**Hand-over after customer visit: pneumatic swivel unit**

The customer builds pick-and-place machines and invites quotes for a yearly frame order of 600 units. Each unit hangs from the machine and turns a gripper between two end positions 180° apart. Today the gripper's hoses and cables loop round the joint, snag and wear out. Eight air channels and twelve wires (24 V, 1 A in all) must therefore pass through the unit itself.

**What it must do**
- Torque of 13.4 Nm at 6 bar and 17.9 Nm at 8 bar; supply is 4 to 8 bar.
- 120°/s with a 3 kg gripper whose mass lies within 100 mm of the axis, and no hard landing.
- Carry 1,500 N along the axis, either way, together with 30.8 Nm of tilt, when the machine presses parts home.
- Each end adjustable by at least 2.5° both ways, readable to 0.2°, and reported by a 24 V signal.
- IP67, 5 to 60 °C.
- Two million swings between seal changes. Their fitters want moving seals from the catalogue.

**Room and mass**
260 × 135 × 145 mm while turning, fittings included, hoses and cable plugs not. At most 4.5 kg.

**What it meets**
- Machine plate: two M8 screws 83 mm apart, with 12 mm centring sleeves. Some machines feed the channels through this plate: eight ports at 21.5 mm pitch, in two rows 43 mm apart, with seals in the plate.
- Gripper: four M5 screws on 43 × 31 mm, two of them with 8 mm centring sleeves on a diagonal.
- Electrical: one 12-pole M12 plug on the fixed side, six M8 sockets on the turning side.

**Money and our shop**
Works cost under 1,100 euros, with no more than 10,000 euros of new tooling. We are a precision machine shop, and one fitter builds each unit at a bench.

## Design

The loads come first. The gripper itself is easy to stop: 3 kg at 100 mm and 2.09 rad/s holds ½ × 0.03 × 2.09² = 0.07 J. The air that keeps pushing is the real landing load. The other hard case is the press load, 1,500 N standing 20.5 mm off the axis. And the middle of the output has to stay hollow for air and wires.

**Torque round a hollow shaft**

A vane drive would fit. With an 80 mm chamber, a 38 mm hub and 44 mm of length it gives 0.8 × 44 × (40² − 19²)/2 = 21.8 Nm at 8 bar. But its vane needs corner seals moulded to shape, and the customer wants catalogue seals. A single rack piston of 50 mm bore gives about the same torque, but pushes the pinion sideways with 1,571/cos 20° = 1,670 N and makes the body about 15 mm higher.

I take two 35 mm pistons, one on each side of the pinion and moving in opposite directions. At 8 bar each gives 962 mm² × 0.8 = 770 N. On a 15 mm pitch radius that is 23.1 Nm, and 17.3 Nm at 6 bar. Their side forces on the pinion cancel. Half a turn takes 47 mm of stroke.

The pinion has 30 teeth of module 1, with 17.5 mm of face in mesh, so the root stress is about 770/(17.5 × 1 × 0.35) = 126 MPa. Pinion and pistons are case-hardened 16MnCr5.

Two thin bearings stand 42.5 mm apart, so the tilt puts 30.8/0.0425 = 725 N on each. The upper one, 25 × 41 × 8, is a four-point type held on both rings and takes the thrust either way. I count on about 6.7 kN of static thrust rating, which the supplier must confirm. The lower one, 35 × 47 × 7, floats axially. When the gripper pulls, a circlip holds the shaft; its groove sees 1,500/42 mm² = 36 MPa. When it pushes, the load goes through a spacer and the spindle's flange into the base.

**Eight channels and twelve wires**

A fixed aluminium spindle reaches down into the pinion's 15 mm bore. Nine X-rings part eight air grooves at 5.6 mm pitch. Each groove feeds a drilling in the pinion wall, which runs down to the output block. The X-ring gland is 1.6 mm deep for a 1.78 mm section, a 10% squeeze, to keep friction low.

The wires could simply twist in the spindle's 4 mm bore, which would be cheaper. Two million half-turns in so short a length would work every strand, so I hang a bought 12-way capsule slip ring, 12.5 mm in diameter, under the spindle. It passes the pinion bore, so spindle, seals and slip ring make one cartridge that is tested on the bench.

On the fixed side, two aluminium plates form an oval base, a 114 mm circle cut to 62 mm wide. The 12.5 mm distributor plate holds the air drillings and side ports. The 21.5 mm base plate above it holds the wiring well, the M12 plug and the ports that face the machine. One thick block would save a joint with ten small O-rings and a large one, but would put both jobs into one piece. The base plate also has two plugged spare ports.

On the turning side, the output block is 72 × 74 × 22.5 mm, with four M5 air ports on each of two sides and three M8 sockets on each of the others. A small board under it shares 24 V and ten signals among the sockets. The 16 mm output flange covers the board and takes the gripper.

**Landing and setting the ends**

Over the last 10 mm at 8 bar the air does 23.1 Nm × 10/15 rad = 15.4 J of work. Each piston carries a 20 J hydraulic absorber, and one of them works at each end. After that the piston stands on a screwed stop sleeve. Its M40 × 1.5 thread moves the end by 0.75 mm, or 2.9°, in half a turn. A dog-point screw in a groove limits it to that, so nobody can screw a sleeve out under pressure. A ring with 60 ticks reads 0.095° a tick against a line in the body, cut above and below the ring, and a cap nut locks the setting. A magnet on the near piston works two switches in a slot of the body.

**Made at 600 a year**

The tooling limit rules out die castings, so only the body gets a tool, an extrusion die. That one pays: the profile brings the cored bores, the switch slots and two 4.2 mm air ways that would otherwise be drilled 193 mm deep. The body is milled, bored, honed and hard anodised for the seals. Plates, block and flange are milled from flat bar, so their drillings must be straight and start from an open face; set screws close the mouths that are not ports, as balls do in the body and the spindle. Round pieces are turned from bar or tube, covers and gaskets cut by laser. Every gasket lies in a recess 1.2 mm deep for 1.5 mm sheet, so the screws clamp metal on metal.

**Building and servicing it**

The fitter slides in the pistons with seals and absorbers, then screws in the stop sleeves. With one piston on its stop and the other a stroke away, the pinion goes in from below, dot to dot. The upper bearing, a chosen shim, the circlip and the spacer follow from above, then the end caps. The spindle cartridge drops in, and the two plates go on. The output block, board and flange close the underside, and fittings and switches come last. For new rotary seals both plates, the flange, the board and the rubber bush round the slip ring come off, and the cartridge lifts out with its plugs on.

**What holds and what doesn't yet**

- Torque: to be tested. I estimate 3.0 Nm of friction at 6 bar, and in the last 38° before each stop the absorber's 25 N spring takes up to 0.4 Nm more, besides the intended braking: 2 × 577 N × 15 mm = 17.3 Nm, less 3.0 of friction and 0.4 of spring, leaves 13.9 Nm. At 8 bar, 23.1 − 17.9 leaves 5.2 Nm for both. A pinion of 28 teeth would make a shorter body, but would leave 13.4 Nm with no reserve, and up to 0.35 Nm too little near the stops. The 0.5 Nm in hand rest on guessed friction, so it must be measured in a body milled from solid before the extrusion die is cut.
- 120°/s with 3 kg: to be tested; the throttles set it. The landing energy of 15.4 J is within the absorber's 20 J, but its supplier must confirm the damping at the piston's 31 mm/s.
- 1,500 N with 30.8 Nm: to be tested. The worst hub screw sees 1,500/4 + 30.8/(2 × 0.0145) = 1,440 N against some 4 kN of preload, and the flange's 5 mm edge about 70 MPa, without the notch at its sharp corner with the boss, which needs a fatigue sum or a radius. The thrust rating of the upper bearing is still open.
- End setting: travel nominally 2.9° each way against 2.5°. The spare 0.1 mm of stroke must cover the errors of screw, groove, piston and rack, so a tolerance sum is due before release. Reading to 0.2°: met; a tick is 1.5 mm/60 = 0.025 mm of stroke, or 0.095° on the 15 mm radius, and the body's index lines give the ticks something to be read against. End signals: to be tested with the chosen switches.
- Eight channels and twelve wires: met in number. The spindle's 1.5 mm cross holes will slow a large gripper cylinder; the customer must still name its size. The board's main header is rated at exactly 1 A, so there is no reserve, and its heating at 60 °C must be measured.
- IP67: to be tested. I expect water first at the V-ring under the body and at the thin connector cover. If they leak, a radial shaft seal and a thicker cover must replace them.
- 5 to 60 °C: to be tested; the rubber seals are all nitrile.
- Two million swings: to be tested. Moving seals from the catalogue: open. All are catalogue types, but the supplier must still confirm the X-ring's size, 11.89 × 1.78.
- Size: met, about 242 × 121 × 128 mm with fittings and the turning sockets, within 260 × 135 × 145.
- Mass: not shown yet; my estimates add up to 2.70 for the frame, 0.76 for the pistons and 0.64 for the output, or 4.1 kg. That is under 4.5; the first unit goes on the scales.
- Machine, gripper and plug interfaces: met, with M8 at 2 × 41.5 = 83 mm, eight ports at 21.5 in rows 43 apart, M5 on 43 × 31, sleeve seats of 12 and 8 mm, one 12-pole M12 and six M8 sockets.
- Works cost and tooling: not costed; before the quote they must be, against 1,100 and 10,000 euros. The single extrusion die, the flat-bar pieces and the catalogue seals and slip ring serve them.

One hazard stays open: there is no holding brake, so with the air vented the gripper can turn freely. On the upright axis its weight doesn't drive it, but when air returns to the emptied chambers the throttles have nothing to hold back, and it can whip round onto a hand. So the connection data call for a soft-start valve in the machine's supply that fills the unit slowly. Before release it is to be tried with the 3 kg gripper, and the customer has yet to agree to fit it.

design.py (build123d, millimetres) builds the pieces and their assembly, and ends with product, the parts list, where each made piece names the folder of its shop programs. Its other words: bodies: what moves as one, the first standing still; joins: how the copies of a body hold; joints: a tree, each at 0 in the pose drawn; stops: copies that meet at the end of a range; couples: gears, screws, belts and cables; followers: pushed along until they touch; cables: drawn only; order: each copy with the way it comes from, and how far; show: about six seconds of the product at work; stands: false if it is held, hung or bolted down; mounted: what a wall, door or bench holds; part_of: the larger machine; yearly: how many are made in a year; spec: the ratings, loads, sizes and flows of such a product; drives: what moves each axis; tools: tool points with their payload; tolerances: datums, sizes and fits that matter, by piece. Part 1 of 3:

FILE: design.py
"""Pneumatic swivel unit: two rack pistons on a hollow pinion, with eight air channels and twelve wires fed through it."""

import math
from collections import namedtuple

from build123d import *


PX, NX, PY, NY, PZ, NZ = (1, 0, 0), (-1, 0, 0), (0, 1, 0), (0, -1, 0), (0, 0, 1), (0, 0, -1)
UP, DOWN = (Align.CENTER, Align.CENTER, Align.MIN), (Align.CENTER, Align.CENTER, Align.MAX)
SIDES = (-1, 1)
EDGE, LEAD_IN = 0.4, 0.8  # broken edges, and the chamfers that seals slide over
PITCH = {2: 0.4, 2.5: 0.45, 3: 0.5, 4: 0.7, 5: 0.8, 6: 1, 8: 1.25}  # ISO coarse threads
Drill = namedtuple("Drill", "d depth tap tap_depth", defaults=(0, 0))  # depth: of the full diameter
Bearing = namedtuple("Bearing", "bore outside width ball balls")


def four(x, y):
    return [(i * x, j * y) for i in SIDES for j in SIDES]


def polar(r, angle):
    return r * math.cos(math.radians(angle)), r * math.sin(math.radians(angle))


# Drive
BORE, BORE_Y = 35, 27
MODULE, TEETH, BACKLASH, PRESSURE_ANGLE = 1, 30, 0.06, 20
SWING = 180
PITCH_R, TOOTH = MODULE * TEETH / 2, math.pi * MODULE
STROKE = PITCH_R * math.radians(SWING)

# Body: an extrusion, square on the far side and rounded on the near side; both broad faces are milled
BODY_L, BODY_W, BODY_H, FAR_BEVEL = 193, 107, 55, 2
FLANK_R, FLANK_AT, BAND_H = 50, (-4.5, -3), 14  # the upper arc of the near side, and the flat band between the arcs
SLOT_D, SLOT_SINK, SLOT_ANGLES = 4.2, 1.5, (13.5, 20.5)  # C-slots for round 4 mm switches
FLUTE_R, FLUTE_DEEP, FLUTE_ANGLES = 1.7, 1.2, (27, 33.5)
WAY_D, WAY_Y, WAY_Z = 4.2, 46.5, 22.5  # air ways A (above) and B (below), tapped M5 at both ends
WAY_TAP, WAY_TAP_DEPTH = 5, 7
CAP_THREAD, CAP_PITCH, CAP_NECK = 40, 1.5, 37.6
MOUTH_D, MOUTH_DEEP, THREAD_END, RELIEF_D, RELIEF_END = 40.8, 3, 11, 40.5, 13.5  # from the throttle end
STOP_RELIEF_AT, STOP_RELIEF_END, STOP_SCREW_AT, STOP_SCREW_HOLE = 6.3, 10.7, 8.5, Drill(3.3, 11, 4, 9)  # from the adjuster end
WIDE_BORE, LEAD_START, LEAD_END = BORE + 2 * LEAD_IN, 19.5, 21.5  # the bore's lead-in lies beyond the feed slots, so that no seal meets their edges
WINDOW_X, WINDOW_RAMP = 14.5, 2  # the bore is widened here too, and takes a piston's seal past the pinion's window untouched
FEED_X, FEED_D, FEED_SLOT_D, FEED_SLOT_W = 78.5, 4.8, 30, 3  # cross drillings, and the slots that open them into the bores
BODY_BALL, SPINDLE_BALL = 5, 2  # balls that close the drillings
BODY_BALL_SEAT, SPINDLE_BALL_SEAT = [(d - 0.05, 1.5 * d) for d in (BODY_BALL, SPINDLE_BALL)]  # the reamed mouths that they are pressed into
FEEDS = [(-FEED_X, 1, 1), (FEED_X, 1, -1), (FEED_X, -1, 1), (-FEED_X, -1, -1)]  # x, way (A is 1), bore (far is 1)
FEED_END, FEED_SLOT_AT = {1: 31, -1: -14}, {1: (BORE_Y + 5, 8.5), -1: (6 - BORE_Y, 9)}
# The small bearing is a four-point one, held on both rings: it takes the 1500 N either way, a fifth of its static thrust rating. The big one floats, and takes radial load only.
BIG_BEARING, SMALL_BEARING = Bearing(35, 47, 7, 3, 26), Bearing(25, 41, 8, 4, 15)
BIG_FLOAT, SMALL_SEAT_Z, GEAR_ROOM_D, RING_RELIEF_D, RING_RELIEF = 0.5, 14.5, 33, 37, 0.5
ROOM_RING_D, WELL_RING_D, FACE_CORD, FACE_GROOVE_W, FACE_GROOVE_DEEP = 47, 28, 1.5, 2, 1.15  # O-rings under the two plates, in grooves that face upward
TIMING_MARK, BODY_MARK_X, PINION_MARK_X = Drill(2, 0.3), 26.5, 19.5  # the two dots face each other when the far piston is on its stop
MOUNT_X, MOUNT_THREAD, MOUNT_CLEAR, MOUNT_TAP_DEPTH = 41.5, 8, 9, 20  # M8 screws of the host
SLEEVE_D, SLEEVE_H, BASE_SEAT_DEEP = 12, 6, 4  # 12 H7 seats for centring sleeves
PLATE_SCREW_X, PLATE_SCREW_HOLE = 29.5, Drill(4.2, 14, 5, 11.5)

# Pistons
PISTON_L, PISTON_D, WAIST_L, WAIST_H, WAIST_R = 108, 34.6, 78, 22, 1
RACK_PITCH_X, RACK_TIP, RACK_GAPS = BORE_Y - PITCH_R, BORE_Y - PITCH_R + MODULE, 21
BAND_AT, BAND_W, BAND_ROOT, SEAL_AT, SEAL_W, SEAL_ROOT = 41, 4.1, 32, 46.5, 3.5, 27  # grooves for guide rings 35 x 32 x 4 and lip seals 35 x 27 x 3.25
HOLLOW_D, CUP_D, CUP_AT, PARTITION = 16, 22, 42.5, 3
MAGNET_D, MAGNET_H, BACK_FLAT, MAGNET_FLOOR = 10, 5, 12, 11  # it stands clear of the steel and gives a switch about 4 mT at each end
ABSORBER_FOOT, ABSORBER_L, ABSORBER_NOSE, ABSORBER_STROKE, ABSORBER_SPARE = -10, 50, 23, 10, 2
CLIP_GROOVE_D, CLIP_GROOVE_W = 16.8, 1.1  # DIN 472 16 x 1
STOP_X = (PISTON_L + STROKE) / 2

# End caps and adjusters
CAP_D, CAP_RIM, CAP_H, CAP_DOME_R, CAP_BLEND, CAP_KEY, CAP_KEY_DEEP = 48, 2, 11, 40, 2, 6, 7.5  # the rims leave the ends of the switch slots open
CAP_NECK_L, CAP_SHANK_L, CAP_HOLLOW_D, CAP_HOLLOW_TOP = 3.8, 10.5, 30, -1
NOSE_D, NOSE_L, LAND_D, LAND_END, STOP_THREAD_END, DRIVE_END, STOP_L = 32, 3, WIDE_BORE - 0.2, 13.4, 20.5, 24.8, 32  # from the stop face
GLAND_AT, GLAND_W, GLAND_ROOT = 4, 2.6, 33.3  # the sleeve's O-ring 33 x 2 has a wall on each side, and stays in its bore at every setting
STOP_TRAVEL, DOG_D, DOG_L, STOP_SCREW_L, DOG_CLEAR = CAP_PITCH / 2, 2.5, 2, 10, 0.5  # a dog point in a groove keeps the sleeve within half a turn each way
STOP_HOLLOW_D, STOP_HOLLOW_DEEP, NOTCH_W, NOTCH_DEEP = 26, 14, 4, 2
DRIVE_L, DRIVE_W, STUD_D, STUD_PITCH, STUD_RELIEF_D, STUD_RELIEF_W = 26, 18, 16, 1, 14.4, 1.6
RING_H, RING_RECESS, RING_PLAY = 7, 3.2, 0.2
TICKS, TICK_D, TICK_DEEP, TICK_SHORT, TICK_LONG, TICK_GROUP = 60, 1, 0.2, 2.5, 4, 5  # one tick is 0.095 degrees at the output
LOCK_FLANGE, LOCK_HEX, LOCK_HEX_END, LOCK_DOME_D, LOCK_H, LOCK_DOME_R, LOCK_BLEND = 4.5, 30, 9, 28, 13.5, 60, 1.2
LOCK_HOLE = Drill(15, 10.5, STUD_D, 8.5)

# Pinion, from its output face
COLLAR_D, COLLAR_H, ABUTMENT_D, BIG_JOURNAL_Z, PINION_NECK_D, PINION_BORE, BORE_LEAD = 44, 4.5, 38, 5, 25, 15, (0.55, 1.5)
SHIM, SHIM_D, SHAFT_CLIP_T, SHAFT_GROOVE_D, SHAFT_GROOVE_W, CLIP_MARGIN = 0.2, 30, 1.2, 23.9, 1.3, 1.7  # DIN 471 25 x 1.2; the shim is picked to leave no play, and lies on the inner ring only
BIG_JOURNAL_D, BIG_JOURNAL_BAND = BIG_BEARING.bore + 0.01, (-0.008, 0.003)  # 35 k5: the press fit holds the big bearing on its abutment, and only its outer ring floats
NECK_AT, HOB_ROOM = BIG_JOURNAL_Z + BIG_BEARING.width, 14  # a hob of up to 50 mm runs out in the neck
MESH_Z = BIG_JOURNAL_Z + BODY_H / 2
TEETH_AT, JOURNAL_Z = NECK_AT + HOB_ROOM, MESH_Z + SMALL_SEAT_Z  # the teeth run up to the small bearing, and their ends are its shoulder
CLIP_TOP = JOURNAL_Z + SMALL_BEARING.width + SHIM + SHAFT_CLIP_T
PINION_L = CLIP_TOP + CLIP_MARGIN
CHANNELS = 8
CHANNEL_ANGLES = [(k + 0.5) * 360 / CHANNELS for k in range(CHANNELS)]
LEVEL_0, LEVEL_PITCH = 13, 5.6
LEVELS = [LEVEL_0 + k * LEVEL_PITCH for k in range(CHANNELS)]
RISER_R, RISER_D, RISER_MOUTH, RISER_PAST = 10, 2, Drill(2.5, 31), 1
PICKUP_D, PICKUP_W = 10, 1.5  # slots from the bore into the risers
UNDERCUT_D, UNDERCUT_RAMP = 15.6, 0.5  # keeps the slots' edges off the seals as the spindle goes in, and leaves each seal a hardened land 3.1 wide
HUB_R, HUB_SCREW_HOLE, DOWEL_D, DOWEL_L, DOWEL_DEEP = 14.5, Drill(3.3, 9.5, 4, 8.2), 4, 8, 5
DOWEL_PRESS, DOWEL_SLIP = DOWEL_D - 0.03, DOWEL_D + 0.03  # reamed holes: tight in the output block, free in pinion and flange
HUB_SCREWS = [polar(HUB_R, 45 + 90 * k) for k in range(4)]
HUB_DOWELS = [(0, -14), (0, 15)]  # uneven, so that the output block fits one way only

# Spindle: the fixed half of the air feed-through, from the underside of its flange
SPINDLE_D, SPINDLE_L, SPINDLE_BORE, SPINDLE_EDGE = 14.8, 51.5, 4, 0.3
SPINDLE_FLANGE_D, SPINDLE_FLANGE_H, SPINDLE_SINK = SMALL_BEARING.outside - 0.04, 4.5, 1.5  # it is centred in the small bearing's seat
SPINDLE_SCREW_X, SPINDLE_SCREW_HOLE, SPINDLE_SCREW_BORE = 10, Drill(2.05, SPINDLE_FLANGE_H + 0.3, 2.5, SPINDLE_FLANGE_H + 1), (4.8, 3.7)  # they draw the flange up against the distributor plate
SPINDLE_DOWEL_AT, SPINDLE_DOWEL_D, SPINDLE_DOWEL_L, SPINDLE_DOWEL_HOLE = (0, 16), 3, 6, Drill(3.1, 3.5)  # one dowel, so that each port reaches its own outlet
ROTARY_CORD, SEAL_GROOVE_D, SEAL_GROOVE_W = 1.78, 11.8, 2  # X-rings, squeezed 10% and not stretched
AIR_GROOVE_D, AIR_GROOVE_W, TAP_OFF_D = 13.4, 1.8, 1.5
DUCT_R, DUCT_MOUTH, DUCT_D, DUCT_PAST, FAN_Z = 4, Drill(1.9, 26.5), 1.8, 1, 1.9  # a duct to each air groove, and a drilling in the flange to each duct
SLIP_RING_D, SLIP_RING_L, SLIP_SHAFT_D, SLIP_SHAFT_L, SLIP_GAP = 12.5, 18.5, 5, 4, 0.5  # the slip ring hangs under the spindle, and comes out with it through the pinion
GASKET_T, GASKET_ROOM = 1.5, 1.2  # nitrile sheet of 50 Shore, and the depth of its recesses: every cover bears on metal

# Oval base: distributor plate and base plate
OVAL_R, OVAL_W, DISTRIBUTOR_H, BASE_H, PLATE_EDGE = 57, 62, 12.5, 21.5, 0.3
PORT_PITCH, PORT_Z = 21.5, 6
PORT_INNER, PORT_OUTER, DIRECT_Y = PORT_PITCH / 2, 1.5 * PORT_PITCH, PORT_PITCH
SIDE_PORT, SIDE_DRILLING_D, DIRECT_D, DIRECT_TAP, DIRECT_TAP_DEPTH = Drill(5, 7.5, 6, 6), 3, 2.5, 3, 4.5
DIRECT_PORTS = four(PORT_INNER, DIRECT_Y) + four(PORT_OUTER, DIRECT_Y)
DRIVE_PORT_X, DRIVE_PORT_Y = 52.5, 4
DRIVE_PORTS = [(-DRIVE_PORT_X, side * DRIVE_PORT_Y) for side in SIDES]  # B, A
SPARE_PORTS = [(DRIVE_PORT_X, side * DRIVE_PORT_Y) for side in SIDES]  # for the version with a middle position
LONG_Y, LONG_Z, LONG_D, LONG_TAP, LONG_TAP_DEPTH = 8, 5.5, 3.3, 4, 5.8  # drillings from the round ends
GAUGE_Z, GAUGE_Y = 9, -2.5  # tappings for a gauge, on channel 8 and on way B
INNER_FEED, OUTER_FEED = (PORT_INNER, 13), (14.5, LONG_Y)  # where the channels go down to the spindle
PORT_RING_D, PORT_RING_DEEP, DRIVE_RING_D = 5, 0.75, 6  # recesses for O-rings 3 x 1 and 4 x 1
BASE_SCREWS, BASE_SCREW_HOLE, BASE_SCREW_BORE = [(-43, 12), (43, -12)], Drill(2.05, 8, 2.5, 7), (4.8, 2.7)
WELL_D, WELL_GASKET_D, GASKET_PLAY = 27, 31, 0.4  # room for the wires and their connector
BUNDLE_D, LINK, LINK_Y = 3.4, (12, 4.5, 9), 8  # the sleeved wires in the spindle, and the connector in the well
ACCESS_W, ACCESS_R, ACCESS_T, ACCESS_PLAY, ACCESS_SCREW = 32.5, 3, 2, 0.2, 13
ACCESS_SINK = 0.3  # the cover and its screws stay under the mounting face at any thickness of the sheet
ACCESS_DEEP = ACCESS_T + ACCESS_SINK
ACCESS_RECESS = (ACCESS_W + 2 * ACCESS_PLAY, ACCESS_W + 2 * ACCESS_PLAY, ACCESS_R + ACCESS_PLAY)
ACCESS_SCREWS = [(side * ACCESS_SCREW, side * ACCESS_SCREW) for side in SIDES]
M2_HOLE, M2_CLEAR, M2_HEAD = Drill(1.6, 7.5, 2, 6.5), 2.2, 4.5
COVER_L, COVER_H, COVER_R, COVER_T, COVER_SCREWS, COVER_SCREW_HOLE = 95, 21, 0.5, 1.5, (-39.5, 3, 39.5), Drill(2.05, 6.5, 2.5, 5.5)
PLUG_X, PLUG_HOLE, BAY_D, BAY_DEEP, BAY_GASKET_D = 21.5, 10.2, 15, 10, 18.5
WIRE_WAY_D, WIRE_WAY_ANGLE, WIRE_WAY_OFF, WIRE_WAY_L = 11, 20, 1.5, 32  # from the plug's bay to the well; either half of the connector passes a wire way

# Output block and output flange
BLOCK_L, BLOCK_W, BLOCK_H, BLOCK_R, BLOCK_GAP = 72, 74, 22.5, 1, 0.5
OUTLET_PITCH, OUTLET_Z, OUTLET_PORT, OUTLET_D = 11.5, 7, Drill(4.2, 7, 5, 5.5), 2.5
OUTLET_ENDS = [(OUTLET_PITCH / 2, 11), (1.5 * OUTLET_PITCH, 6)]  # where the slanted drillings meet those from the ports
COLLAR_SEAT_D = COLLAR_D + 0.04
V_RING_HUB, V_RING_ROOM, V_RING_W = 54, 67, 7  # V-ring VA 55, whose lip runs on the body
SOCKET_PITCH, SOCKET_HOLE, SOCKET_THREAD_PITCH = 29, Drill(7.5, 12, 8, 8), 0.5  # three M8 sockets at each end
TRENCH_X, TRENCH_L, TRENCH_W, TRENCH_DEEP = 26, 58.5, 7, 11  # pockets for the sockets' leads
WIRE_SLOT_Y, WIRE_SLOT_W, BOARD_RELIEF, BOARD_RELIEF_DEEP = -13.5, 5, (33, 24, 3), 1  # the bundle's way round the board's edge, and air under the copper
PLUG_WAY_D, BUSH_D, BUSH_H, BUSH_DEEP = 13.5, 16, 6, 15  # the slip ring's plug, 13 x 2.8, passes the block; a rubber bush then takes its housing round
M4_CLEAR, M4_BORE, M4_HEAD = 4.5, (8, 4.4), 9
FLANGE_H, FLANGE_PLATE, FLANGE_BOSS, FLANGE_R = 16, (67, 65, 5), (56, 44), 5
FLANGE_SCREWS, FLANGE_SCREW_HOLE, FLANGE_DOWELS = four(OUTLET_PITCH, 27), Drill(3.3, 10.5, 4, 8.5), [(0, -27), (0, 25.5)]  # the dowels are uneven, so that the bay lies under the wires
GASKET_SPAN, GASKET_NOTCH, GASKET_R, GASKET_W, GASKET_GROOVE = (62, 61), (38, 11), 2.5, 1.6, 2.5  # a band round the wire room, with the screws outside it
TOOL_HOLES, TOOL_HOLE, TOOL_SEAT = four(21.5, 15.5), Drill(4.2, 12, 5, 10), (8, 2.5)  # four M5, two with 8 H7 seats for centring sleeves
CAVITY, CAVITY_BAY, CAVITY_Z = (52, 23, 4), (12, 12, 4), 3.5
BOARD, BOARD_R, BOARD_T, BOARD_SCREW_X = (46, 22), 3, 1.6, 19.8
HEADER_X, HEADER_PITCH, HEADER_H = 11, 7, 6.2

# Heights in the product
BLOCK_Z = FLANGE_H
BODY_Z = BLOCK_Z + BLOCK_H + BLOCK_GAP + BODY_H / 2
PINION_Z = BODY_Z - MESH_Z
DISTRIBUTOR_Z = BODY_Z + BODY_H / 2
BASE_Z = DISTRIBUTOR_Z + DISTRIBUTOR_H
TOP_Z = BASE_Z + BASE_H
SPINDLE_Z = DISTRIBUTOR_Z - SPINDLE_SINK
RECESS_Z = PINION_Z - BLOCK_Z  # floor of the pinion's seat in the output block
SPINDLE_LEVELS = [PINION_Z + z - SPINDLE_Z for z in LEVELS]
SPINDLE_SEALS = [SPINDLE_LEVELS[0] + (k - 0.5) * LEVEL_PITCH for k in range(CHANNELS + 1)]
SPINDLE_ROOM_D, SPINDLE_ROOM = SMALL_BEARING.outside + 0.4, SPINDLE_FLANGE_H - SPINDLE_SINK
SPACER_H = SPINDLE_Z - BODY_Z - SMALL_SEAT_Z - SMALL_BEARING.width
SLIP_RING_Z = SPINDLE_Z - SPINDLE_L - SLIP_GAP - SLIP_RING_L
V_RING_Z = BLOCK_H + BLOCK_GAP - V_RING_W  # floor of its groove in the output block

# Fittings and switches as they are set
THROTTLE_AXIS, THROTTLE_REACH, THROTTLE_TURNS = 17, 16.5, {1: 25, -1: 20}
ELBOW_AXIS, ELBOW_REACH, ELBOW_TURNS = 11.5, 11.5, {-PORT_OUTER: 105, -PORT_INNER: 140}
SWITCH_D, SWITCH_L, SWITCH_TIP, SWITCH_SCREW, SWITCH_LIFT = 4, 22, 46.5, 2.5, 0.14
LEAD_D, LEAD_PLUG_L, LEAD_PLUG_D = 1.7, 33, 8.6


def aim(at, z, x=None):
    """The place whose z axis points along z."""
    return Plane(origin=at, x_dir=x, z_dir=z).location


def half_section(points):
    """A face in XZ from (r, z) corners; a third number is the radius of the arc that leads to that corner, positive if it turns left."""
    with BuildSketch(Plane.XZ) as sketch:
        with BuildLine():
            for a, b in zip(points, points[1:] + points[:1]):
                if len(b) > 2:
                    RadiusArc(a[:2], b[:2], -b[2])
                elif math.dist(a[:2], b) > 1e-6:
                    Line(a[:2], b)
        make_face()
    return sketch.sketch


def steps(z, rows, edge=EDGE):
    """The outline of a shaft that starts at z; each row is a diameter, where it ends, and its own chamfer if it has one. Outer corners are broken."""
    sizes, points = [0, *(row[0] for row in rows), 0], []
    for k, (d, end, *own) in enumerate(rows):
        c = own[0] if own else edge
        points += [(d / 2 - c, z), (d / 2, z + c)] if sizes[k] < d - 2 * c else [(d / 2, z)]
        points += [(d / 2, end - c), (d / 2 - c, end)] if sizes[k + 2] < d - 2 * c else [(d / 2, end)]
        z = end
    return points


def turned(outline):
    """The solid of an outline that runs from one end of the axis to the other."""
    return Solid.revolve(half_section([(0, outline[0][1]), *outline, (0, outline[-1][1])]).face(), 360, Axis.Z)


def groove(root, outer, z, width):
    return Solid.revolve(half_section([(root / 2, z), (outer / 2, z), (outer / 2, z + width), (root / 2, z + width)]).face(), 360, Axis.Z)


def face_groove(ring_d):
    """The groove of an O-ring with that bore, from the face inward."""
    return groove(ring_d, ring_d + 2 * FACE_GROOVE_W, 0, FACE_GROOVE_DEEP)


def cut(tool, places, along=PZ):
    """Takes the tool out of the piece that is being built, at each place, with its z axis along the way given."""
    with Locations(*[aim(at, along) for at in places]):
        add(tool, mode=Mode.SUBTRACT)


def drilled(hole, point=118):
    """A drilled hole with its point and its thread; it starts outside the face."""
    tip = hole.depth + hole.d / 2 / math.tan(math.radians(point / 2))
    thread = [(hole.tap / 2, -1), (hole.tap / 2, hole.tap_depth), (hole.d / 2, hole.tap_depth)] if hole.tap else [(hole.d / 2, -1)]
    return turned([*thread, (hole.d / 2, hole.depth), (0, tip)])


def seat(d, depth, edge=EDGE):
    """A flat-bottomed bore with its lead-in."""
    return turned([(d / 2 + edge, 0), (d / 2, edge), (d / 2, depth)] if edge else [(d / 2, 0), (d / 2, depth)])


def countersink(head, d, depth):
    return turned([(head / 2, 0), (d / 2, (head - d) / 2), (d / 2, depth)])


def on(z, spots):
    return [(x, y, z) for x, y in spots]


def sunk(at, along, depth):
    return tuple(a + depth * b for a, b in zip(at, along))


def stepped(places, along, depths, first, d):
    """Deep holes in two steps: the drillings from the face, and those that go on from there with the finer drill d."""
    holes = list(zip(places, depths))
    return ([(at, along, Drill(first.d, min(depth, first.depth))) for at, depth in holes],
            [(sunk(at, along, first.depth), along, Drill(d, depth - first.depth)) for at, depth in holes if depth > first.depth])


def blend(rim_r, top, dome_r, radius):
    """The corners from a cylinder of rim_r, round an edge of that radius, onto a dome whose pole is at top."""
    angle = math.asin((rim_r - radius) / (dome_r - radius))
    centre = top - dome_r
    return [(rim_r, centre + (dome_r - radius) * math.cos(angle)), (dome_r * math.sin(angle), centre + dome_r * math.cos(angle), radius), (0, top, dome_r)]


# ---------------------------------------------------------------- made pieces


def flank(radius, angle):
    """A place (y, z) on the upper near side, by its distance from the arc's centre."""
    y, z = polar(radius, 180 - angle)
    return FLANK_AT[0] + y, FLANK_AT[1] + z


def body_outline(stock=0):
    """stock: what the extrusion has to spare on each broad face."""
    high = BODY_H / 2 + stock
    top = flank(FLANK_R, math.degrees(math.asin((high - FLANK_AT[1]) / FLANK_R)))
    band = (-BODY_W / 2, BAND_H / 2)
    with BuildSketch() as outline:
        with BuildLine():
            Polyline(band, (band[0], 0), (BODY_W / 2, 0), (BODY_W / 2, BODY_H / 2 - FAR_BEVEL), (BODY_W / 2 - FAR_BEVEL - stock, high), top)
            RadiusArc(band, top, FLANK_R)
        make_face()
        mirror(about=Plane.XZ)
    return outline.sketch


def body_section(bore, stock=0):
    with BuildSketch() as section:
        add(body_outline(stock))
        with Locations(*[flank(FLANK_R - SLOT_SINK, angle) for angle in SLOT_ANGLES]):
            Circle(SLOT_D / 2, mode=Mode.SUBTRACT)
        with Locations(*[flank(FLANK_R + FLUTE_R - FLUTE_DEEP, angle) for angle in FLUTE_ANGLES]):
            Circle(FLUTE_R, mode=Mode.SUBTRACT)
        with Locations((WAY_Y, WAY_Z)):
            Circle(WAY_D / 2, mode=Mode.SUBTRACT)
        mirror(about=Plane.XZ, mode=Mode.INTERSECT)
        with Locations((-BORE_Y, 0), (BORE_Y, 0)):
            Circle(bore / 2, mode=Mode.SUBTRACT)
    return section.sketch


# Ways A and B to the four chambers, and to the direct ports: (mouth, direction, hole)
CROSS_DRILLINGS = [((x, BODY_W / 2, way * WAY_Z), NY, Drill(FEED_D, BODY_W / 2 - FEED_END[bore])) for x, way, bore in FEEDS]
CROSS_DRILLINGS += [((-DRIVE_PORT_X, BODY_W / 2, way * WAY_Z), NY, Drill(FEED_D, BODY_W / 2 - way * DRIVE_PORT_Y + 1)) for way in SIDES]
DRIVE_DROPS = [((-DRIVE_PORT_X, way * DRIVE_PORT_Y, BODY_H / 2), NZ, Drill(3.7, BODY_H / 2 - way * WAY_Z)) for way in SIDES]
FEED_SLOTS = [(x, FEED_SLOT_AT[bore][0], way * FEED_SLOT_AT[bore][1]) for x, way, bore in FEEDS]
MOUNTS = [(side * MOUNT_X, 0) for side in SIDES]
PLATE_SCREWS = [(side * PLATE_SCREW_X, 0) for side in SIDES]
STOP_SCREWS = [(BODY_L / 2 - STOP_SCREW_AT, side * BORE_Y) for side in SIDES]
MOUNT_HOLE = Drill(6.8, BODY_H / 2 + 1, MOUNT_THREAD, MOUNT_TAP_DEPTH)


def mouth(side, thread_d=CAP_THREAD):
    """A bore's outline from the body's end inward: for an end cap, or on the positive side for a stop sleeve."""
    r, wide, relief = thread_d / 2, WIDE_BORE / 2, RELIEF_D / 2
    cap = [(MOUTH_D / 2 + EDGE, 0), (MOUTH_D / 2, EDGE), (MOUTH_D / 2, MOUTH_DEEP), (r, MOUTH_DEEP), (r, THREAD_END), (relief, THREAD_END), (relief, RELIEF_END), (wide, RELIEF_END)]
    stop = [(MOUTH_D / 2, 0), (r, MOUTH_D / 2 - r), (r, STOP_RELIEF_AT), (relief, STOP_RELIEF_AT), (relief, STOP_RELIEF_END), (wide + EDGE, STOP_RELIEF_END), (wide, STOP_RELIEF_END + LEAD_IN)]
    return [*(stop if side > 0 else cap), (wide, LEAD_START), (BORE / 2, LEAD_END)]


def make_body():
    top = BODY_H / 2
    window = [(BORE / 2, -WINDOW_X - WINDOW_RAMP), (WIDE_BORE / 2, -WINDOW_X), (WIDE_BORE / 2, WINDOW_X), (BORE / 2, WINDOW_X + WINDOW_RAMP)]
    with BuildPart() as body:
        extrude(Plane.YZ * body_section(BORE), amount=BODY_L / 2, both=True)
        for side in SIDES:
            cut(turned(mouth(side)), [(side * BODY_L / 2, y, 0) for y in (-BORE_Y, BORE_Y)], (-side, 0, 0))
            cut(seat(WAY_TAP, WAY_TAP_DEPTH, 0), [(side * BODY_L / 2, WAY_Y, z) for z in (-WAY_Z, WAY_Z)], (-side, 0, 0))
            cut(seat(SLEEVE_D, SLEEVE_H / 2 + 0.1), on(side * top, MOUNTS), (0, 0, -side))
            cut(drilled(MOUNT_HOLE), on(side * top, MOUNTS), (0, 0, -side))
            cut(seat(TICK_D, TICK_LONG, 0), [(BODY_L / 2, y, side * (top + TICK_D / 2 - TICK_DEEP)) for y in (-BORE_Y, BORE_Y)], NX)  # index lines for the scale rings
        cut(turned(window), [(0, y, 0) for y in (-BORE_Y, BORE_Y)], PX)
        cut(seat(BIG_BEARING.outside, BIG_BEARING.width + BIG_FLOAT), [(0, 0, -top)])
        cut(seat(GEAR_ROOM_D, BODY_H, 0), [(0, 0, -top)])
        cut(drilled(STOP_SCREW_HOLE), on(-top, STOP_SCREWS))
        cut(drilled(TIMING_MARK), [(BODY_MARK_X, 0, -top)])
        cut(seat(SMALL_BEARING.outside, top - SMALL_SEAT_Z), [(0, 0, top)], NZ)
        cut(seat(RING_RELIEF_D, top - SMALL_SEAT_Z + RING_RELIEF, 0), [(0, 0, top)], NZ)
        cut(face_groove(ROOM_RING_D), [(0, 0, top)], NZ)
        cut(seat(DRIVE_RING_D, PORT_RING_DEEP, 0), on(top, DRIVE_PORTS), NZ)
        cut(drilled(PLATE_SCREW_HOLE), on(top, PLATE_SCREWS), NZ)
        for at, along, hole in CROSS_DRILLINGS + DRIVE_DROPS:
            cut(drilled(hole), [at], along)
        cut(seat(*BODY_BALL_SEAT, 0), [at for at, _, _ in CROSS_DRILLINGS], NY)
        cut(seat(FEED_SLOT_D, FEED_SLOT_W, 0), [(x - FEED_SLOT_W / 2, y, z) for x, y, z in FEED_SLOTS], PX)
    return body.part


PISTON_OUTLINE = steps(-PISTON_L / 2, [(PISTON_D, PISTON_L / 2)], LEAD_IN)
PISTON_GROOVES = [(root, z, w) for root, at, w in ((BAND_ROOT, BAND_AT, BAND_W), (SEAL_ROOT, SEAL_AT, SEAL_W)) for z in (at, -at - w)]
CLIP_AT = ABSORBER_FOOT + ABSORBER_L


def make_piston():  # the rack faces +x, the absorber +z
    slope, root, past = math.tan(math.radians(PRESSURE_ANGLE)), RACK_PITCH_X - 1.25 * MODULE, RACK_TIP + 0.2
    half = lambda x: TOOTH / 4 + BACKLASH / 2 + (x - RACK_PITCH_X) * slope
    with BuildPart() as piston:
        add(turned(PISTON_OUTLINE))
        for root_d, z, width in PISTON_GROOVES:
            add(groove(root_d, BORE + 1, z, width), mode=Mode.SUBTRACT)
        for side, floor in ((1, ABSORBER_FOOT), (-1, ABSORBER_FOOT - PARTITION)):
            cut(seat(CUP_D, PISTON_L / 2 - CUP_AT), [(0, 0, side * PISTON_L / 2)], (0, 0, -side))
            cut(seat(HOLLOW_D, CUP_AT - side * floor), [(0, 0, side * CUP_AT)], (0, 0, -side))
        add(groove(HOLLOW_D - 1, CLIP_GROOVE_D, CLIP_AT, CLIP_GROOVE_W), mode=Mode.SUBTRACT)
        for plane, flat in ((Plane.XZ, RACK_TIP), (Plane.XZ.rotated((0, 0, 180)), BACK_FLAT), (Plane.YZ, WAIST_H / 2), (Plane.YZ.rotated((0, 0, 180)), WAIST_H / 2)):
            with BuildSketch(plane):
                with Locations((flat, 0)):
                    RectangleRounded(BORE, WAIST_L, WAIST_R, align=(Align.MIN, Align.CENTER))
            extrude(amount=BORE / 2, both=True, mode=Mode.SUBTRACT)
        with BuildSketch(Plane.XZ):
            with GridLocations(0, TOOTH, 1, RACK_GAPS):
                Polygon((root, -half(root)), (past, -half(past)), (past, half(past)), (root, half(root)), align=None)
        extrude(amount=BORE / 2, both=True, mode=Mode.SUBTRACT)
        cut(seat(MAGNET_D + 0.1, MAGNET_H, 0), [(-MAGNET_FLOOR, 0, 0)], NX)
    return piston.part


def gear_section():
    base, root, tip = PITCH_R * math.cos(math.radians(PRESSURE_ANGLE)), PITCH_R - 1.25 * MODULE, PITCH_R + MODULE
    involute = lambda r: math.tan(a := math.acos(min(base / r, 1))) - a
    half = lambda r: math.degrees((TOOTH / 4 - BACKLASH / 2) / PITCH_R + involute(PITCH_R) - involute(r))
    radii = (base, PITCH_R, tip)
    with BuildSketch() as section:
        with BuildLine():
            for k in range(TEETH):
                mid, step = k * 360 / TEETH, 360 / TEETH
                for side in SIDES:
                    Line(polar(root, mid + side * half(base)), polar(base, mid + side * half(base)))
                    ThreePointArc(*[polar(r, mid + side * half(r)) for r in radii])
                ThreePointArc(*[polar(tip, mid + side * half(tip)) for side in (-1, 0, 1)])
                ThreePointArc(*[polar(root, a) for a in (mid + half(base), mid + step / 2, mid + step - half(base))])
        make_face()
    return section.sketch


def pinion_outline(stock=0):
    """stock: what the turner leaves on the diameters of collar and journals for the grinder."""
    return steps(0, [(COLLAR_D + stock, COLLAR_H), (ABUTMENT_D, BIG_JOURNAL_Z, 0.2), (BIG_JOURNAL_D + stock, NECK_AT, LEAD_IN), (PINION_NECK_D, TEETH_AT),
                     (2 * (PITCH_R + MODULE), JOURNAL_Z), (SMALL_BEARING.bore + stock, PINION_L)])


RISERS = [polar(RISER_R, angle) for angle in CHANNEL_ANGLES]
RISER_MOUTHS, RISER_ENDS = stepped(on(0, RISERS), PZ, [z + RISER_PAST for z in LEVELS], RISER_MOUTH, RISER_D)
PICKUPS = [(*polar(RISER_R - PICKUP_D / 2, angle), z) for angle, z in zip(CHANNEL_ANGLES, LEVELS)]


def make_pinion():
    undercut = [(PINION_BORE / 2, -PICKUP_W / 2 - UNDERCUT_RAMP), (UNDERCUT_D / 2, -PICKUP_W / 2), (UNDERCUT_D / 2, PICKUP_W / 2), (PINION_BORE / 2, PICKUP_W / 2 + UNDERCUT_RAMP)]
    with BuildPart() as pinion:
        add(turned(pinion_outline()))
        with BuildSketch(Plane.XY.offset(TEETH_AT)):
            Circle(PITCH_R + 2 * MODULE)
            add(gear_section(), mode=Mode.SUBTRACT)
        extrude(amount=JOURNAL_Z - TEETH_AT, mode=Mode.SUBTRACT)
        add(groove(SHAFT_GROOVE_D, SHIM_D, CLIP_TOP - SHAFT_GROOVE_W, SHAFT_GROOVE_W), mode=Mode.SUBTRACT)
        cut(turned([(PINION_BORE / 2 + BORE_LEAD[0], 0), (PINION_BORE / 2, BORE_LEAD[1]), (PINION_BORE / 2, PINION_L)]), [(0, 0, PINION_L)], NZ)
        cut(turned(undercut), [(0, 0, z) for z in LEVELS])
        for at, along, hole in RISER_MOUTHS + RISER_ENDS:
            cut(drilled(hole), [at], along)
        cut(seat(PICKUP_D, PICKUP_W, 0), [(x, y, z - PICKUP_W / 2) for x, y, z in PICKUPS])
        cut(drilled(HUB_SCREW_HOLE), on(0, HUB_SCREWS))
        cut(drilled(Drill(DOWEL_SLIP, DOWEL_DEEP)), on(0, HUB_DOWELS))
        cut(drilled(TIMING_MARK), [(PINION_MARK_X, 0, 0)])
    return pinion.part


SPACER_OUTLINE = steps(0, [(SMALL_BEARING.outside - 0.1, SPACER_H)], 0.2)


def make_bearing_spacer():  # holds the small bearing's outer ring down under the spindle's flange; faced to suit, with 0.02 of play at most
    with BuildPart() as spacer:
        add(turned(SPACER_OUTLINE))
        cut(seat(RING_RELIEF_D, SPACER_H, 0), [(0, 0, 0)])
    return spacer.part


def spindle_feed(angle):
    """Where the channel at that angle comes down from the distributor plate."""
    x, y = polar(1, angle)
    feed = OUTER_FEED if abs(x) > abs(y) else INNER_FEED
    return math.copysign(feed[0], x), math.copysign(feed[1], y)


def fan_drilling(duct, feed):
    """From the flange's rim, under that feed, to its duct."""
    start, out = Vector(duct), (Vector(feed) - Vector(duct)).normalized()
    length = math.sqrt((SPINDLE_FLANGE_D / 2) ** 2 - start.cross(out).Z ** 2) - start.dot(out)
    return tuple(start + out * length + Vector(0, 0, FAN_Z)), tuple(-out), Drill(DUCT_MOUTH.d, length)


DUCTS = [polar(DUCT_R, angle) for angle in CHANNEL_ANGLES]
SPINDLE_FEEDS = [spindle_feed(angle) for angle in CHANNEL_ANGLES]
SPINDLE_SCREWS = [(side * SPINDLE_SCREW_X, 0) for side in SIDES]
SPINDLE_OUTLINE = steps(-SPINDLE_L, [(SPINDLE_D, 0, LEAD_IN), (SPINDLE_FLANGE_D, SPINDLE_FLANGE_H)], SPINDLE_EDGE)
SPINDLE_GROOVES = [(root, z - w / 2, w) for root, zs, w in ((SEAL_GROOVE_D, SPINDLE_SEALS, SEAL_GROOVE_W), (AIR_GROOVE_D, SPINDLE_LEVELS, AIR_GROOVE_W)) for z in zs]
DUCT_MOUTHS, DUCT_ENDS = stepped(on(SPINDLE_FLANGE_H, DUCTS), NZ, [SPINDLE_FLANGE_H - z + DUCT_PAST for z in SPINDLE_LEVELS], DUCT_MOUTH, DUCT_D)
FAN_DRILLINGS = [fan_drilling(duct, feed) for duct, feed in zip(DUCTS, SPINDLE_FEEDS)]
PLUGGED_DRILLINGS = DUCT_MOUTHS + FAN_DRILLINGS
TAP_OFFS = [((*polar(AIR_GROOVE_D / 2, angle), z), (*polar(-1, angle), 0), Drill(TAP_OFF_D, AIR_GROOVE_D / 2 - DUCT_R)) for angle, z in zip(CHANNEL_ANGLES, SPINDLE_LEVELS)]
FEED_DROP, SLIP_SOCKET, SPINDLE_DOWEL_PRESS = Drill(2, SPINDLE_FLANGE_H - FAN_Z - 0.2), (SLIP_SHAFT_D + 0.1, SLIP_SHAFT_L), SPINDLE_DOWEL_D - 0.03


def make_spindle():  # every channel is drilled, and meets the distributor plate in an O-ring of its own
    with BuildPart() as spindle:
        add(turned(SPINDLE_OUTLINE))
        add([groove(root, PINION_BORE + 1, z, width) for root, z, width in SPINDLE_GROOVES], mode=Mode.SUBTRACT)
        cut(seat(SPINDLE_BORE, SPINDLE_L + SPINDLE_FLANGE_H, SPINDLE_EDGE), [(0, 0, SPINDLE_FLANGE_H)], NZ)
        cut(seat(*SLIP_SOCKET, 0), [(0, 0, -SPINDLE_L)])
        for at, along, hole in DUCT_MOUTHS + DUCT_ENDS + TAP_OFFS:
            cut(drilled(hole), [at], along)
        for at, along, _ in DUCT_MOUTHS:
            cut(seat(*SPINDLE_BALL_SEAT, 0), [at], along)
        for at, along, hole in FAN_DRILLINGS:
            cut(drilled(hole._replace(tap=SPINDLE_BALL_SEAT[0], tap_depth=SPINDLE_BALL_SEAT[1])), [at], along)
        cut(seat(PORT_RING_D, PORT_RING_DEEP, 0), on(SPINDLE_FLANGE_H, SPINDLE_FEEDS), NZ)
        cut(drilled(FEED_DROP), on(SPINDLE_FLANGE_H, SPINDLE_FEEDS), NZ)
        cut(seat(SPINDLE_SCREW_HOLE.tap, SPINDLE_FLANGE_H, 0), on(0, SPINDLE_SCREWS))
        cut(seat(SPINDLE_DOWEL_PRESS, SPINDLE_FLANGE_H, 0), on(0, [SPINDLE_DOWEL_AT]))
    return spindle.part


CAP_SHANK = steps(-CAP_SHANK_L, [(CAP_THREAD, -CAP_NECK_L)], 1)
CAP_DOME = blend(CAP_D / 2, CAP_H, CAP_DOME_R, CAP_BLEND)
CAP_KEY_HOLE = Drill(CAP_KEY, CAP_KEY_DEEP + 1.5)


def make_end_cap():
    with BuildPart() as cap:
        add(turned([*CAP_SHANK[:2], (CAP_THREAD / 2, -CAP_NECK_L), (CAP_NECK / 2, -CAP_NECK_L), (CAP_NECK / 2, 0), (CAP_D / 2, 0), *CAP_DOME]))
        cut(seat(CAP_HOLLOW_D, CAP_SHANK_L + CAP_HOLLOW_TOP), [(0, 0, -CAP_SHANK_L)])
        cut(seat(CAP_KEY_HOLE.d, CAP_KEY_HOLE.depth, 0), [(0, 0, CAP_H)], NZ)
        with BuildSketch(Plane.XY.offset(CAP_H)):
            RegularPolygon(CAP_KEY / 2 + 0.02, 6, major_radius=False)
        extrude(amount=-CAP_KEY_DEEP, mode=Mode.SUBTRACT)
    return cap.part


STOP_OUTLINE = steps(0, [(NOSE_D, NOSE_L), (LAND_D, LAND_END, 0.3), (CAP_THREAD, STOP_THREAD_END), (DRIVE_L, DRIVE_END), (STUD_D, STOP_L)], 0.6)
STOP_GROOVES = [(GLAND_ROOT, GLAND_AT, GLAND_W), (NOSE_D, STOP_SCREWS[0][0] - STOP_X - DOG_D / 2 - STOP_TRAVEL, DOG_D + 2 * STOP_TRAVEL)]


def make_stop_sleeve():
    with BuildPart() as sleeve:
        add(turned(STOP_OUTLINE))
        add([groove(root, CAP_THREAD, z, width) for root, z, width in STOP_GROOVES], mode=Mode.SUBTRACT)
        add(groove(STUD_RELIEF_D, STUD_D + 1, DRIVE_END, STUD_RELIEF_W), mode=Mode.SUBTRACT)
        with BuildSketch(Plane.XY.offset(STOP_THREAD_END)):
            Circle(NOSE_D / 2)
            SlotOverall(DRIVE_L + 0.1, DRIVE_W, mode=Mode.SUBTRACT)
        extrude(amount=DRIVE_END - STOP_THREAD_END, mode=Mode.SUBTRACT)
        cut(seat(STOP_HOLLOW_D, STOP_HOLLOW_DEEP), [(0, 0, 0)])
        Box(CAP_THREAD, NOTCH_W, NOTCH_DEEP, align=UP, mode=Mode.SUBTRACT)  # lets the air behind a piston that stands on its stop
    return sleeve.part


RING_OUTLINE = steps(0, [(CAP_D, RING_H)], 0.3)
TICK_R = CAP_D / 2 + TICK_D / 2 - TICK_DEEP


def make_scale_ring():
    with BuildPart() as ring:
        add(turned(RING_OUTLINE))
        cut(seat(CAP_THREAD + RING_PLAY, RING_RECESS, 0.2), [(0, 0, 0)])
        with BuildSketch():
            SlotOverall(DRIVE_L + 0.1 + RING_PLAY, DRIVE_W + RING_PLAY)
        extrude(amount=RING_H, mode=Mode.SUBTRACT)
        for count, length in ((TICKS, TICK_SHORT), (TICKS // TICK_GROUP, TICK_LONG)):  # ticks are cut with a round cutter
            with PolarLocations(TICK_R, count):
                Cylinder(TICK_D / 2, length, align=UP, mode=Mode.SUBTRACT)
    return ring.part


LOCK_CORNERS_D = 34
LOCK_OUTLINE = steps(0, [(CAP_D, LOCK_FLANGE), (LOCK_CORNERS_D, LOCK_HEX_END)]) + [(LOCK_DOME_D / 2, LOCK_HEX_END), *blend(LOCK_DOME_D / 2, LOCK_H, LOCK_DOME_R, LOCK_BLEND)]


def make_lock_cap():
    with BuildPart() as cap:
        add(turned(LOCK_OUTLINE))
        with BuildSketch(Plane.XY.offset(LOCK_FLANGE)):
            Circle(CAP_D / 2)
            RegularPolygon(LOCK_HEX / 2, 6, major_radius=False, mode=Mode.SUBTRACT)
        extrude(amount=LOCK_H, mode=Mode.SUBTRACT)
        cut(seat(LOCK_HOLE.d, LOCK_HOLE.depth, 0), [(0, 0, 0)])
        cut(seat(LOCK_HOLE.tap, LOCK_HOLE.tap_depth, 0), [(0, 0, 0)])
    return cap.part


def oval():
    with BuildSketch() as sketch:
        Circle(OVAL_R)
        Rectangle(2 * OVAL_R + 2, OVAL_W, mode=Mode.INTERSECT)
    return sketch.sketch


def round_end(side, y, z):
    return side * math.sqrt(OVAL_R**2 - y**2), y, z


SIDE_PORTS = [((x, math.copysign(OVAL_W / 2, y), PORT_Z), (0, -math.copysign(1, y), 0)) for x, y in DIRECT_PORTS]
SIDE_DRILLINGS = [(at, along, Drill(SIDE_DRILLING_D, OVAL_W / 2 - (INNER_FEED if abs(at[0]) == PORT_INNER else OUTER_FEED)[1] + 0.5)) for at, along in SIDE_PORTS]
END_DRILLINGS = [(at := round_end(i, j * LONG_Y, LONG_Z), (-i, 0, 0), Drill(LONG_D, abs(at[0]) - OUTER_FEED[0] + 0.5, LONG_TAP, LONG_TAP_DEPTH)) for i, j in four(1, 1)]
END_DRILLINGS += [(at := round_end(-1, -DIRECT_Y, GAUGE_Z), PX, Drill(LONG_D, -at[0] - PORT_OUTER, LONG_TAP, LONG_TAP_DEPTH + 1)),
                  (round_end(-1, GAUGE_Y, GAUGE_Z), PX, Drill(LONG_D, LONG_TAP_DEPTH + 1.5, LONG_TAP, LONG_TAP_DEPTH))]
PLATE_SCREW_BORE, M5_CLEAR, M25_CLEAR = (9.5, 5.3), 5.5, 2.9


def make_distributor_plate():
    with BuildPart() as plate:
        extrude(oval(), amount=DISTRIBUTOR_H)
        chamfer(plate.edges().filter_by(Plane.XY), PLATE_EDGE)
        cut(seat(SPINDLE_ROOM_D, SPINDLE_ROOM, 0), [(0, 0, 0)])
        cut(seat(WIRE_WAY_D, DISTRIBUTOR_H), [(0, 0, DISTRIBUTOR_H)], NZ)
        cut(face_groove(WELL_RING_D), [(0, 0, DISTRIBUTOR_H)], NZ)
        cut(seat(M25_CLEAR, DISTRIBUTOR_H, 0), on(0, SPINDLE_SCREWS))
        cut(seat(*SPINDLE_SCREW_BORE, 0), on(DISTRIBUTOR_H, SPINDLE_SCREWS), NZ)
        cut(drilled(SPINDLE_DOWEL_HOLE), on(SPINDLE_ROOM, [SPINDLE_DOWEL_AT]))
        cut(seat(MOUNT_CLEAR, DISTRIBUTOR_H, 0), on(0, MOUNTS))
        cut(seat(SLEEVE_D, SLEEVE_H / 2), on(0, MOUNTS))
        cut(seat(SLEEVE_D, SLEEVE_H / 2 + 0.1), on(DISTRIBUTOR_H, MOUNTS), NZ)
        cut(seat(M5_CLEAR, DISTRIBUTOR_H, 0), on(0, PLATE_SCREWS))
        cut(seat(*PLATE_SCREW_BORE, 0), on(DISTRIBUTOR_H, PLATE_SCREWS), NZ)
        cut(drilled(BASE_SCREW_HOLE), on(DISTRIBUTOR_H, BASE_SCREWS), NZ)
        cut(seat(PORT_RING_D, PORT_RING_DEEP, 0), on(DISTRIBUTOR_H, DIRECT_PORTS + DRIVE_PORTS), NZ)
        cut(seat(DIRECT_D, DISTRIBUTOR_H, 0), on(0, DRIVE_PORTS))
        cut(drilled(Drill(DIRECT_D, DISTRIBUTOR_H - PORT_Z)), on(DISTRIBUTOR_H, DIRECT_PORTS), NZ)
        cut(drilled(Drill(DIRECT_D, LONG_Z)), on(0, SPINDLE_FEEDS))
        for at, along in SIDE_PORTS:
            cut(drilled(SIDE_PORT), [at], along)
        for at, along, hole in SIDE_DRILLINGS + END_DRILLINGS:
            cut(drilled(hole), [at], along)
    return plate.part


WIRE_WAY = ((PLUG_X + WIRE_WAY_OFF, -OVAL_W / 2, BASE_H / 2), (*polar(1, 90 + WIRE_WAY_ANGLE), 0), Drill(WIRE_WAY_D, WIRE_WAY_L))
BASE_PORTS = DIRECT_PORTS + DRIVE_PORTS + SPARE_PORTS


def make_base_plate():
    with BuildPart() as plate:
        extrude(oval(), amount=BASE_H)
        chamfer(plate.edges().filter_by(Plane.XY), PLATE_EDGE)
        with BuildSketch(Plane.XY.offset(BASE_H)):
            RectangleRounded(*ACCESS_RECESS)
        extrude(amount=-ACCESS_DEEP, mode=Mode.SUBTRACT)
        chamfer(plate.faces().sort_by(Axis.Z)[-1].inner_wires()[0].edges(), EDGE / 2)
        cut(seat(WELL_GASKET_D + GASKET_PLAY, GASKET_ROOM, 0), [(0, 0, BASE_H - ACCESS_DEEP)], NZ)
        cut(drilled(M2_HOLE), on(BASE_H - ACCESS_DEEP, ACCESS_SCREWS), NZ)
        cut(seat(WELL_D, BASE_H, 0), [(0, 0, 0)])
        cut(seat(MOUNT_CLEAR, BASE_H, 0), on(0, MOUNTS))
        cut(seat(SLEEVE_D, SLEEVE_H / 2), on(0, MOUNTS))
        cut(seat(SLEEVE_D, BASE_SEAT_DEEP, EDGE / 2), on(BASE_H, MOUNTS), NZ)
        cut(seat(M25_CLEAR, BASE_H, 0), on(0, BASE_SCREWS))
        cut(seat(*BASE_SCREW_BORE, 0), on(BASE_H, BASE_SCREWS), NZ)
        cut(drilled(Drill(DIRECT_D, BASE_H, DIRECT_TAP, DIRECT_TAP_DEPTH)), on(BASE_H, BASE_PORTS), NZ)
        cut(drilled(COVER_SCREW_HOLE), [(x, -OVAL_W / 2, BASE_H / 2) for x in COVER_SCREWS], PY)
        cut(seat(BAY_D, BAY_DEEP, 0), [(PLUG_X, -OVAL_W / 2, BASE_H / 2)], PY)
        cut(seat(BAY_GASKET_D + GASKET_PLAY, GASKET_ROOM, 0), [(PLUG_X, -OVAL_W / 2, BASE_H / 2)], PY)
        cut(drilled(WIRE_WAY[2]), [WIRE_WAY[0]], WIRE_WAY[1])
    return plate.part


def make_access_cover():
    with BuildPart() as cover:
        with BuildSketch():
            RectangleRounded(ACCESS_W, ACCESS_W, ACCESS_R)
        extrude(amount=ACCESS_T)
        cut(countersink(M2_HEAD, M2_CLEAR, ACCESS_T), on(ACCESS_T, ACCESS_SCREWS), NZ)
    return cover.part


def make_connector_cover():
    with BuildPart() as cover:
        with BuildSketch():
            RectangleRounded(COVER_L, COVER_H, COVER_R)
            with Locations(*[(x, 0) for x in COVER_SCREWS]):
                Circle(M25_CLEAR / 2, mode=Mode.SUBTRACT)
            with Locations((PLUG_X, 0)):
                Circle(PLUG_HOLE / 2, mode=Mode.SUBTRACT)
        extrude(amount=COVER_T)
    return cover.part


def make_access_gasket():
    with BuildPart() as gasket:
        with BuildSketch():
            Circle(WELL_GASKET_D / 2)
            Circle(WELL_D / 2, mode=Mode.SUBTRACT)
        extrude(amount=GASKET_T)
    return gasket.part

def make_connector_gasket():
    with BuildPart() as gasket:
        with BuildSketch():
            Circle(BAY_GASKET_D / 2)
            Circle(BAY_D / 2, mode=Mode.SUBTRACT)
        extrude(amount=GASKET_T)
    return gasket.part


OUTLETS = [(i * x, j * y) for x, y in OUTLET_ENDS for i, j in four(1, 1)]
OUTLET_PORTS = [((x, math.copysign(BLOCK_W / 2, y), OUTLET_Z), (0, -math.copysign(1, y), 0)) for x, y in OUTLETS]
OUTLET_DRILLINGS = [(at, along, Drill(OUTLET_D, BLOCK_W / 2 - abs(y) + 0.8)) for (at, along), (_, y) in zip(OUTLET_PORTS, OUTLETS)]
SOCKETS = [((side * BLOCK_L / 2, k * SOCKET_PITCH, OUTLET_Z), (-side, 0, 0)) for side in SIDES for k in (-1, 0, 1)]
TRENCHES = [(side * TRENCH_X, 0) for side in SIDES]
BOARD_SCREWS = [(side * BOARD_SCREW_X, 0) for side in SIDES]


def slanted_drilling(outlet):
    """From the nearest riser of the pinion down to that outlet's drilling."""
    top = Vector(*min(RISERS, key=lambda spot: math.dist(spot, outlet)), RECESS_Z - PORT_RING_DEEP)
    run = Vector(*outlet, OUTLET_Z) - top
    return tuple(top), tuple(run.normalized()), Drill(RISER_D, run.length)


SLANTED_DRILLINGS = [slanted_drilling(outlet) for outlet in OUTLETS]


def make_output_block():
    with BuildPart() as block:
        with BuildSketch():
            RectangleRounded(BLOCK_L, BLOCK_W, BLOCK_R)
        extrude(amount=BLOCK_H)
        chamfer(block.edges().filter_by(Plane.XY), EDGE)
        cut(seat(COLLAR_SEAT_D, BLOCK_H - RECESS_Z), [(0, 0, BLOCK_H)], NZ)
        add(groove(V_RING_HUB, V_RING_ROOM, V_RING_Z, V_RING_W), mode=Mode.SUBTRACT)
        cut(seat(PORT_RING_D, PORT_RING_DEEP, 0), on(RECESS_Z, RISERS), NZ)
        cut(drilled(Drill(DOWEL_PRESS, DOWEL_DEEP)), on(RECESS_Z, HUB_DOWELS), NZ)
        with BuildSketch():
            with Locations(*TRENCHES):
                SlotOverall(TRENCH_L, TRENCH_W, rotation=90)
        extrude(amount=TRENCH_DEEP, mode=Mode.SUBTRACT)
        with BuildSketch():
            RectangleRounded(*BOARD_RELIEF)
        extrude(amount=BOARD_RELIEF_DEEP, mode=Mode.SUBTRACT)
        with BuildSketch():
            SlotCenterPoint((0, WIRE_SLOT_Y / 2), (0, WIRE_SLOT_Y), WIRE_SLOT_W)
        extrude(amount=BUSH_DEEP - BUSH_H, mode=Mode.SUBTRACT)
        cut(seat(PLUG_WAY_D, RECESS_Z, 0), [(0, 0, 0)])
        cut(seat(BUSH_D, BUSH_DEEP - BOARD_RELIEF_DEEP), [(0, 0, BOARD_RELIEF_DEEP)])
        cut(drilled(M2_HOLE), on(0, BOARD_SCREWS))
        cut(seat(M4_CLEAR, BLOCK_H, 0), on(0, HUB_SCREWS))
        cut(seat(*M4_BORE, 0), on(0, HUB_SCREWS))
        cut(drilled(FLANGE_SCREW_HOLE), on(0, FLANGE_SCREWS))
        cut(drilled(Drill(DOWEL_PRESS, DOWEL_DEEP)), on(0, FLANGE_DOWELS))
        for at, along in OUTLET_PORTS:
            cut(drilled(OUTLET_PORT), [at], along)
        for at, along in SOCKETS:
            cut(seat(SOCKET_HOLE.d, SOCKET_HOLE.depth, 0), [at], along)
            cut(seat(SOCKET_HOLE.tap, SOCKET_HOLE.tap_depth, 0), [at], along)
        for at, along, hole in OUTLET_DRILLINGS + SLANTED_DRILLINGS:
            cut(drilled(hole), [at], along)
    return block.part


TOOL_SEATS = [(x, y) for x, y in TOOL_HOLES if x * y > 0]
CAVITY_BAY_AT = (0, WIRE_SLOT_Y - WIRE_SLOT_W / 2 + CAVITY_BAY[1] / 2)


def gasket_line(grow=0):
    """What lies inside the middle line of the flange's gasket, grown by so much."""
    with BuildSketch() as sketch:
        Rectangle(*GASKET_SPAN)
        with GridLocations(0, GASKET_SPAN[1] - GASKET_NOTCH[1], 1, 2):
            Rectangle(*GASKET_NOTCH, mode=Mode.SUBTRACT)
        fillet(sketch.vertices(), GASKET_R)
        if grow:
            offset(amount=grow)
    return sketch.sketch


def make_output_flange():  # takes the gripper and covers the board
    length, width, plate = FLANGE_PLATE
    with BuildPart() as flange:
        with BuildSketch():
            RectangleRounded(*FLANGE_BOSS, FLANGE_R)
        extrude(amount=FLANGE_H)
        with BuildSketch(Plane.XY.offset(FLANGE_H)):
            RectangleRounded(length, width, FLANGE_R)
        extrude(amount=-plate)
        chamfer(flange.faces().sort_by(Axis.Z)[0].edges(), PLATE_EDGE)
        with BuildSketch(Plane.XY.offset(FLANGE_H)):
            add(gasket_line(GASKET_GROOVE / 2))
            add(gasket_line(-GASKET_GROOVE / 2), mode=Mode.SUBTRACT)
        extrude(amount=-GASKET_ROOM, mode=Mode.SUBTRACT)
        with BuildSketch(Plane.XY.offset(CAVITY_Z)):
            RectangleRounded(*CAVITY)
            with Locations(CAVITY_BAY_AT):
                RectangleRounded(*CAVITY_BAY)
        extrude(amount=FLANGE_H, mode=Mode.SUBTRACT)
        cut(countersink(M4_HEAD, M4_CLEAR, plate), on(FLANGE_H - plate, FLANGE_SCREWS))
        cut(seat(DOWEL_SLIP, plate, 0), on(FLANGE_H, FLANGE_DOWELS), NZ)
        cut(drilled(TOOL_HOLE), on(0, TOOL_HOLES))
        cut(seat(*TOOL_SEAT), on(0, TOOL_SEATS))
    return flange.part


def make_flange_gasket():
    with BuildPart() as gasket:
        with BuildSketch():
            add(gasket_line(GASKET_W / 2))
            add(gasket_line(-GASKET_W / 2), mode=Mode.SUBTRACT)
        extrude(amount=GASKET_T)
    return gasket.part


HEADERS = [(side * HEADER_X, k * HEADER_PITCH) for side in SIDES for k in (-1, 0, 1)]


def make_distributor_board():
    with BuildPart() as board:
        with BuildSketch():
            RectangleRounded(*BOARD, BOARD_R)
            with Locations(*BOARD_SCREWS):
                Circle(M2_CLEAR / 2, mode=Mode.SUBTRACT)
        extrude(amount=BOARD_T)
    return board.part


# ---------------------------------------------------------------- bought pieces


def hexagon(across, z, height, mode=Mode.ADD):
    add(Solid.extrude(Face(Wire.make_polygon([(*polar(across / math.sqrt(3), 60 * k), z) for k in range(6)])), (0, 0, height)), mode=mode)


def shank(d, length):
    tip = 0.6 * PITCH[d]
    return [(d / 2 - tip, -length), (d / 2, tip - length)]


def make_cap_screw(d, length):  # ISO 4762
    head, key = {2: (3.8, 1.5), 2.5: (4.5, 2), 4: (7, 3), 5: (8.5, 4)}[d]
    with BuildPart() as screw:
        add(turned([*shank(d, length), (d / 2, 0), (head / 2, 0), (head / 2, 0.9 * d), (head / 2 - 0.08 * d, d)]))
        hexagon(key, 0.45 * d, d, Mode.SUBTRACT)
    return screw.part


def make_countersunk_screw(d, length):  # ISO 10642
    head, key = 2.24 * d, {2: 1.3, 4: 2.5}[d]
    with BuildPart() as screw:
        add(turned([*shank(d, length), (d / 2, (d - head) / 2), (head / 2, 0)]))
        hexagon(key, -0.44 * d, d, Mode.SUBTRACT)
    return screw.part


def make_button_screw():  # ISO 7380 M2.5 x 6
    with BuildPart() as screw:
        add(turned([*shank(2.5, 6), (1.25, 0), (2.35, 0), (2.35, 0.2), (0.95, 1.4, 2.4)]))
        hexagon(1.5, 0.55, 2, Mode.SUBTRACT)
    return screw.part


def make_set_screw(d, length):  # ISO 4026
    with BuildPart() as screw:
        add(turned([*shank(d, length), (d / 2, 0)]))
        hexagon({2: 0.9, 3: 1.5, 4: 2, 5: 2.5}[d], -0.39 * length, length, Mode.SUBTRACT)
    return screw.part
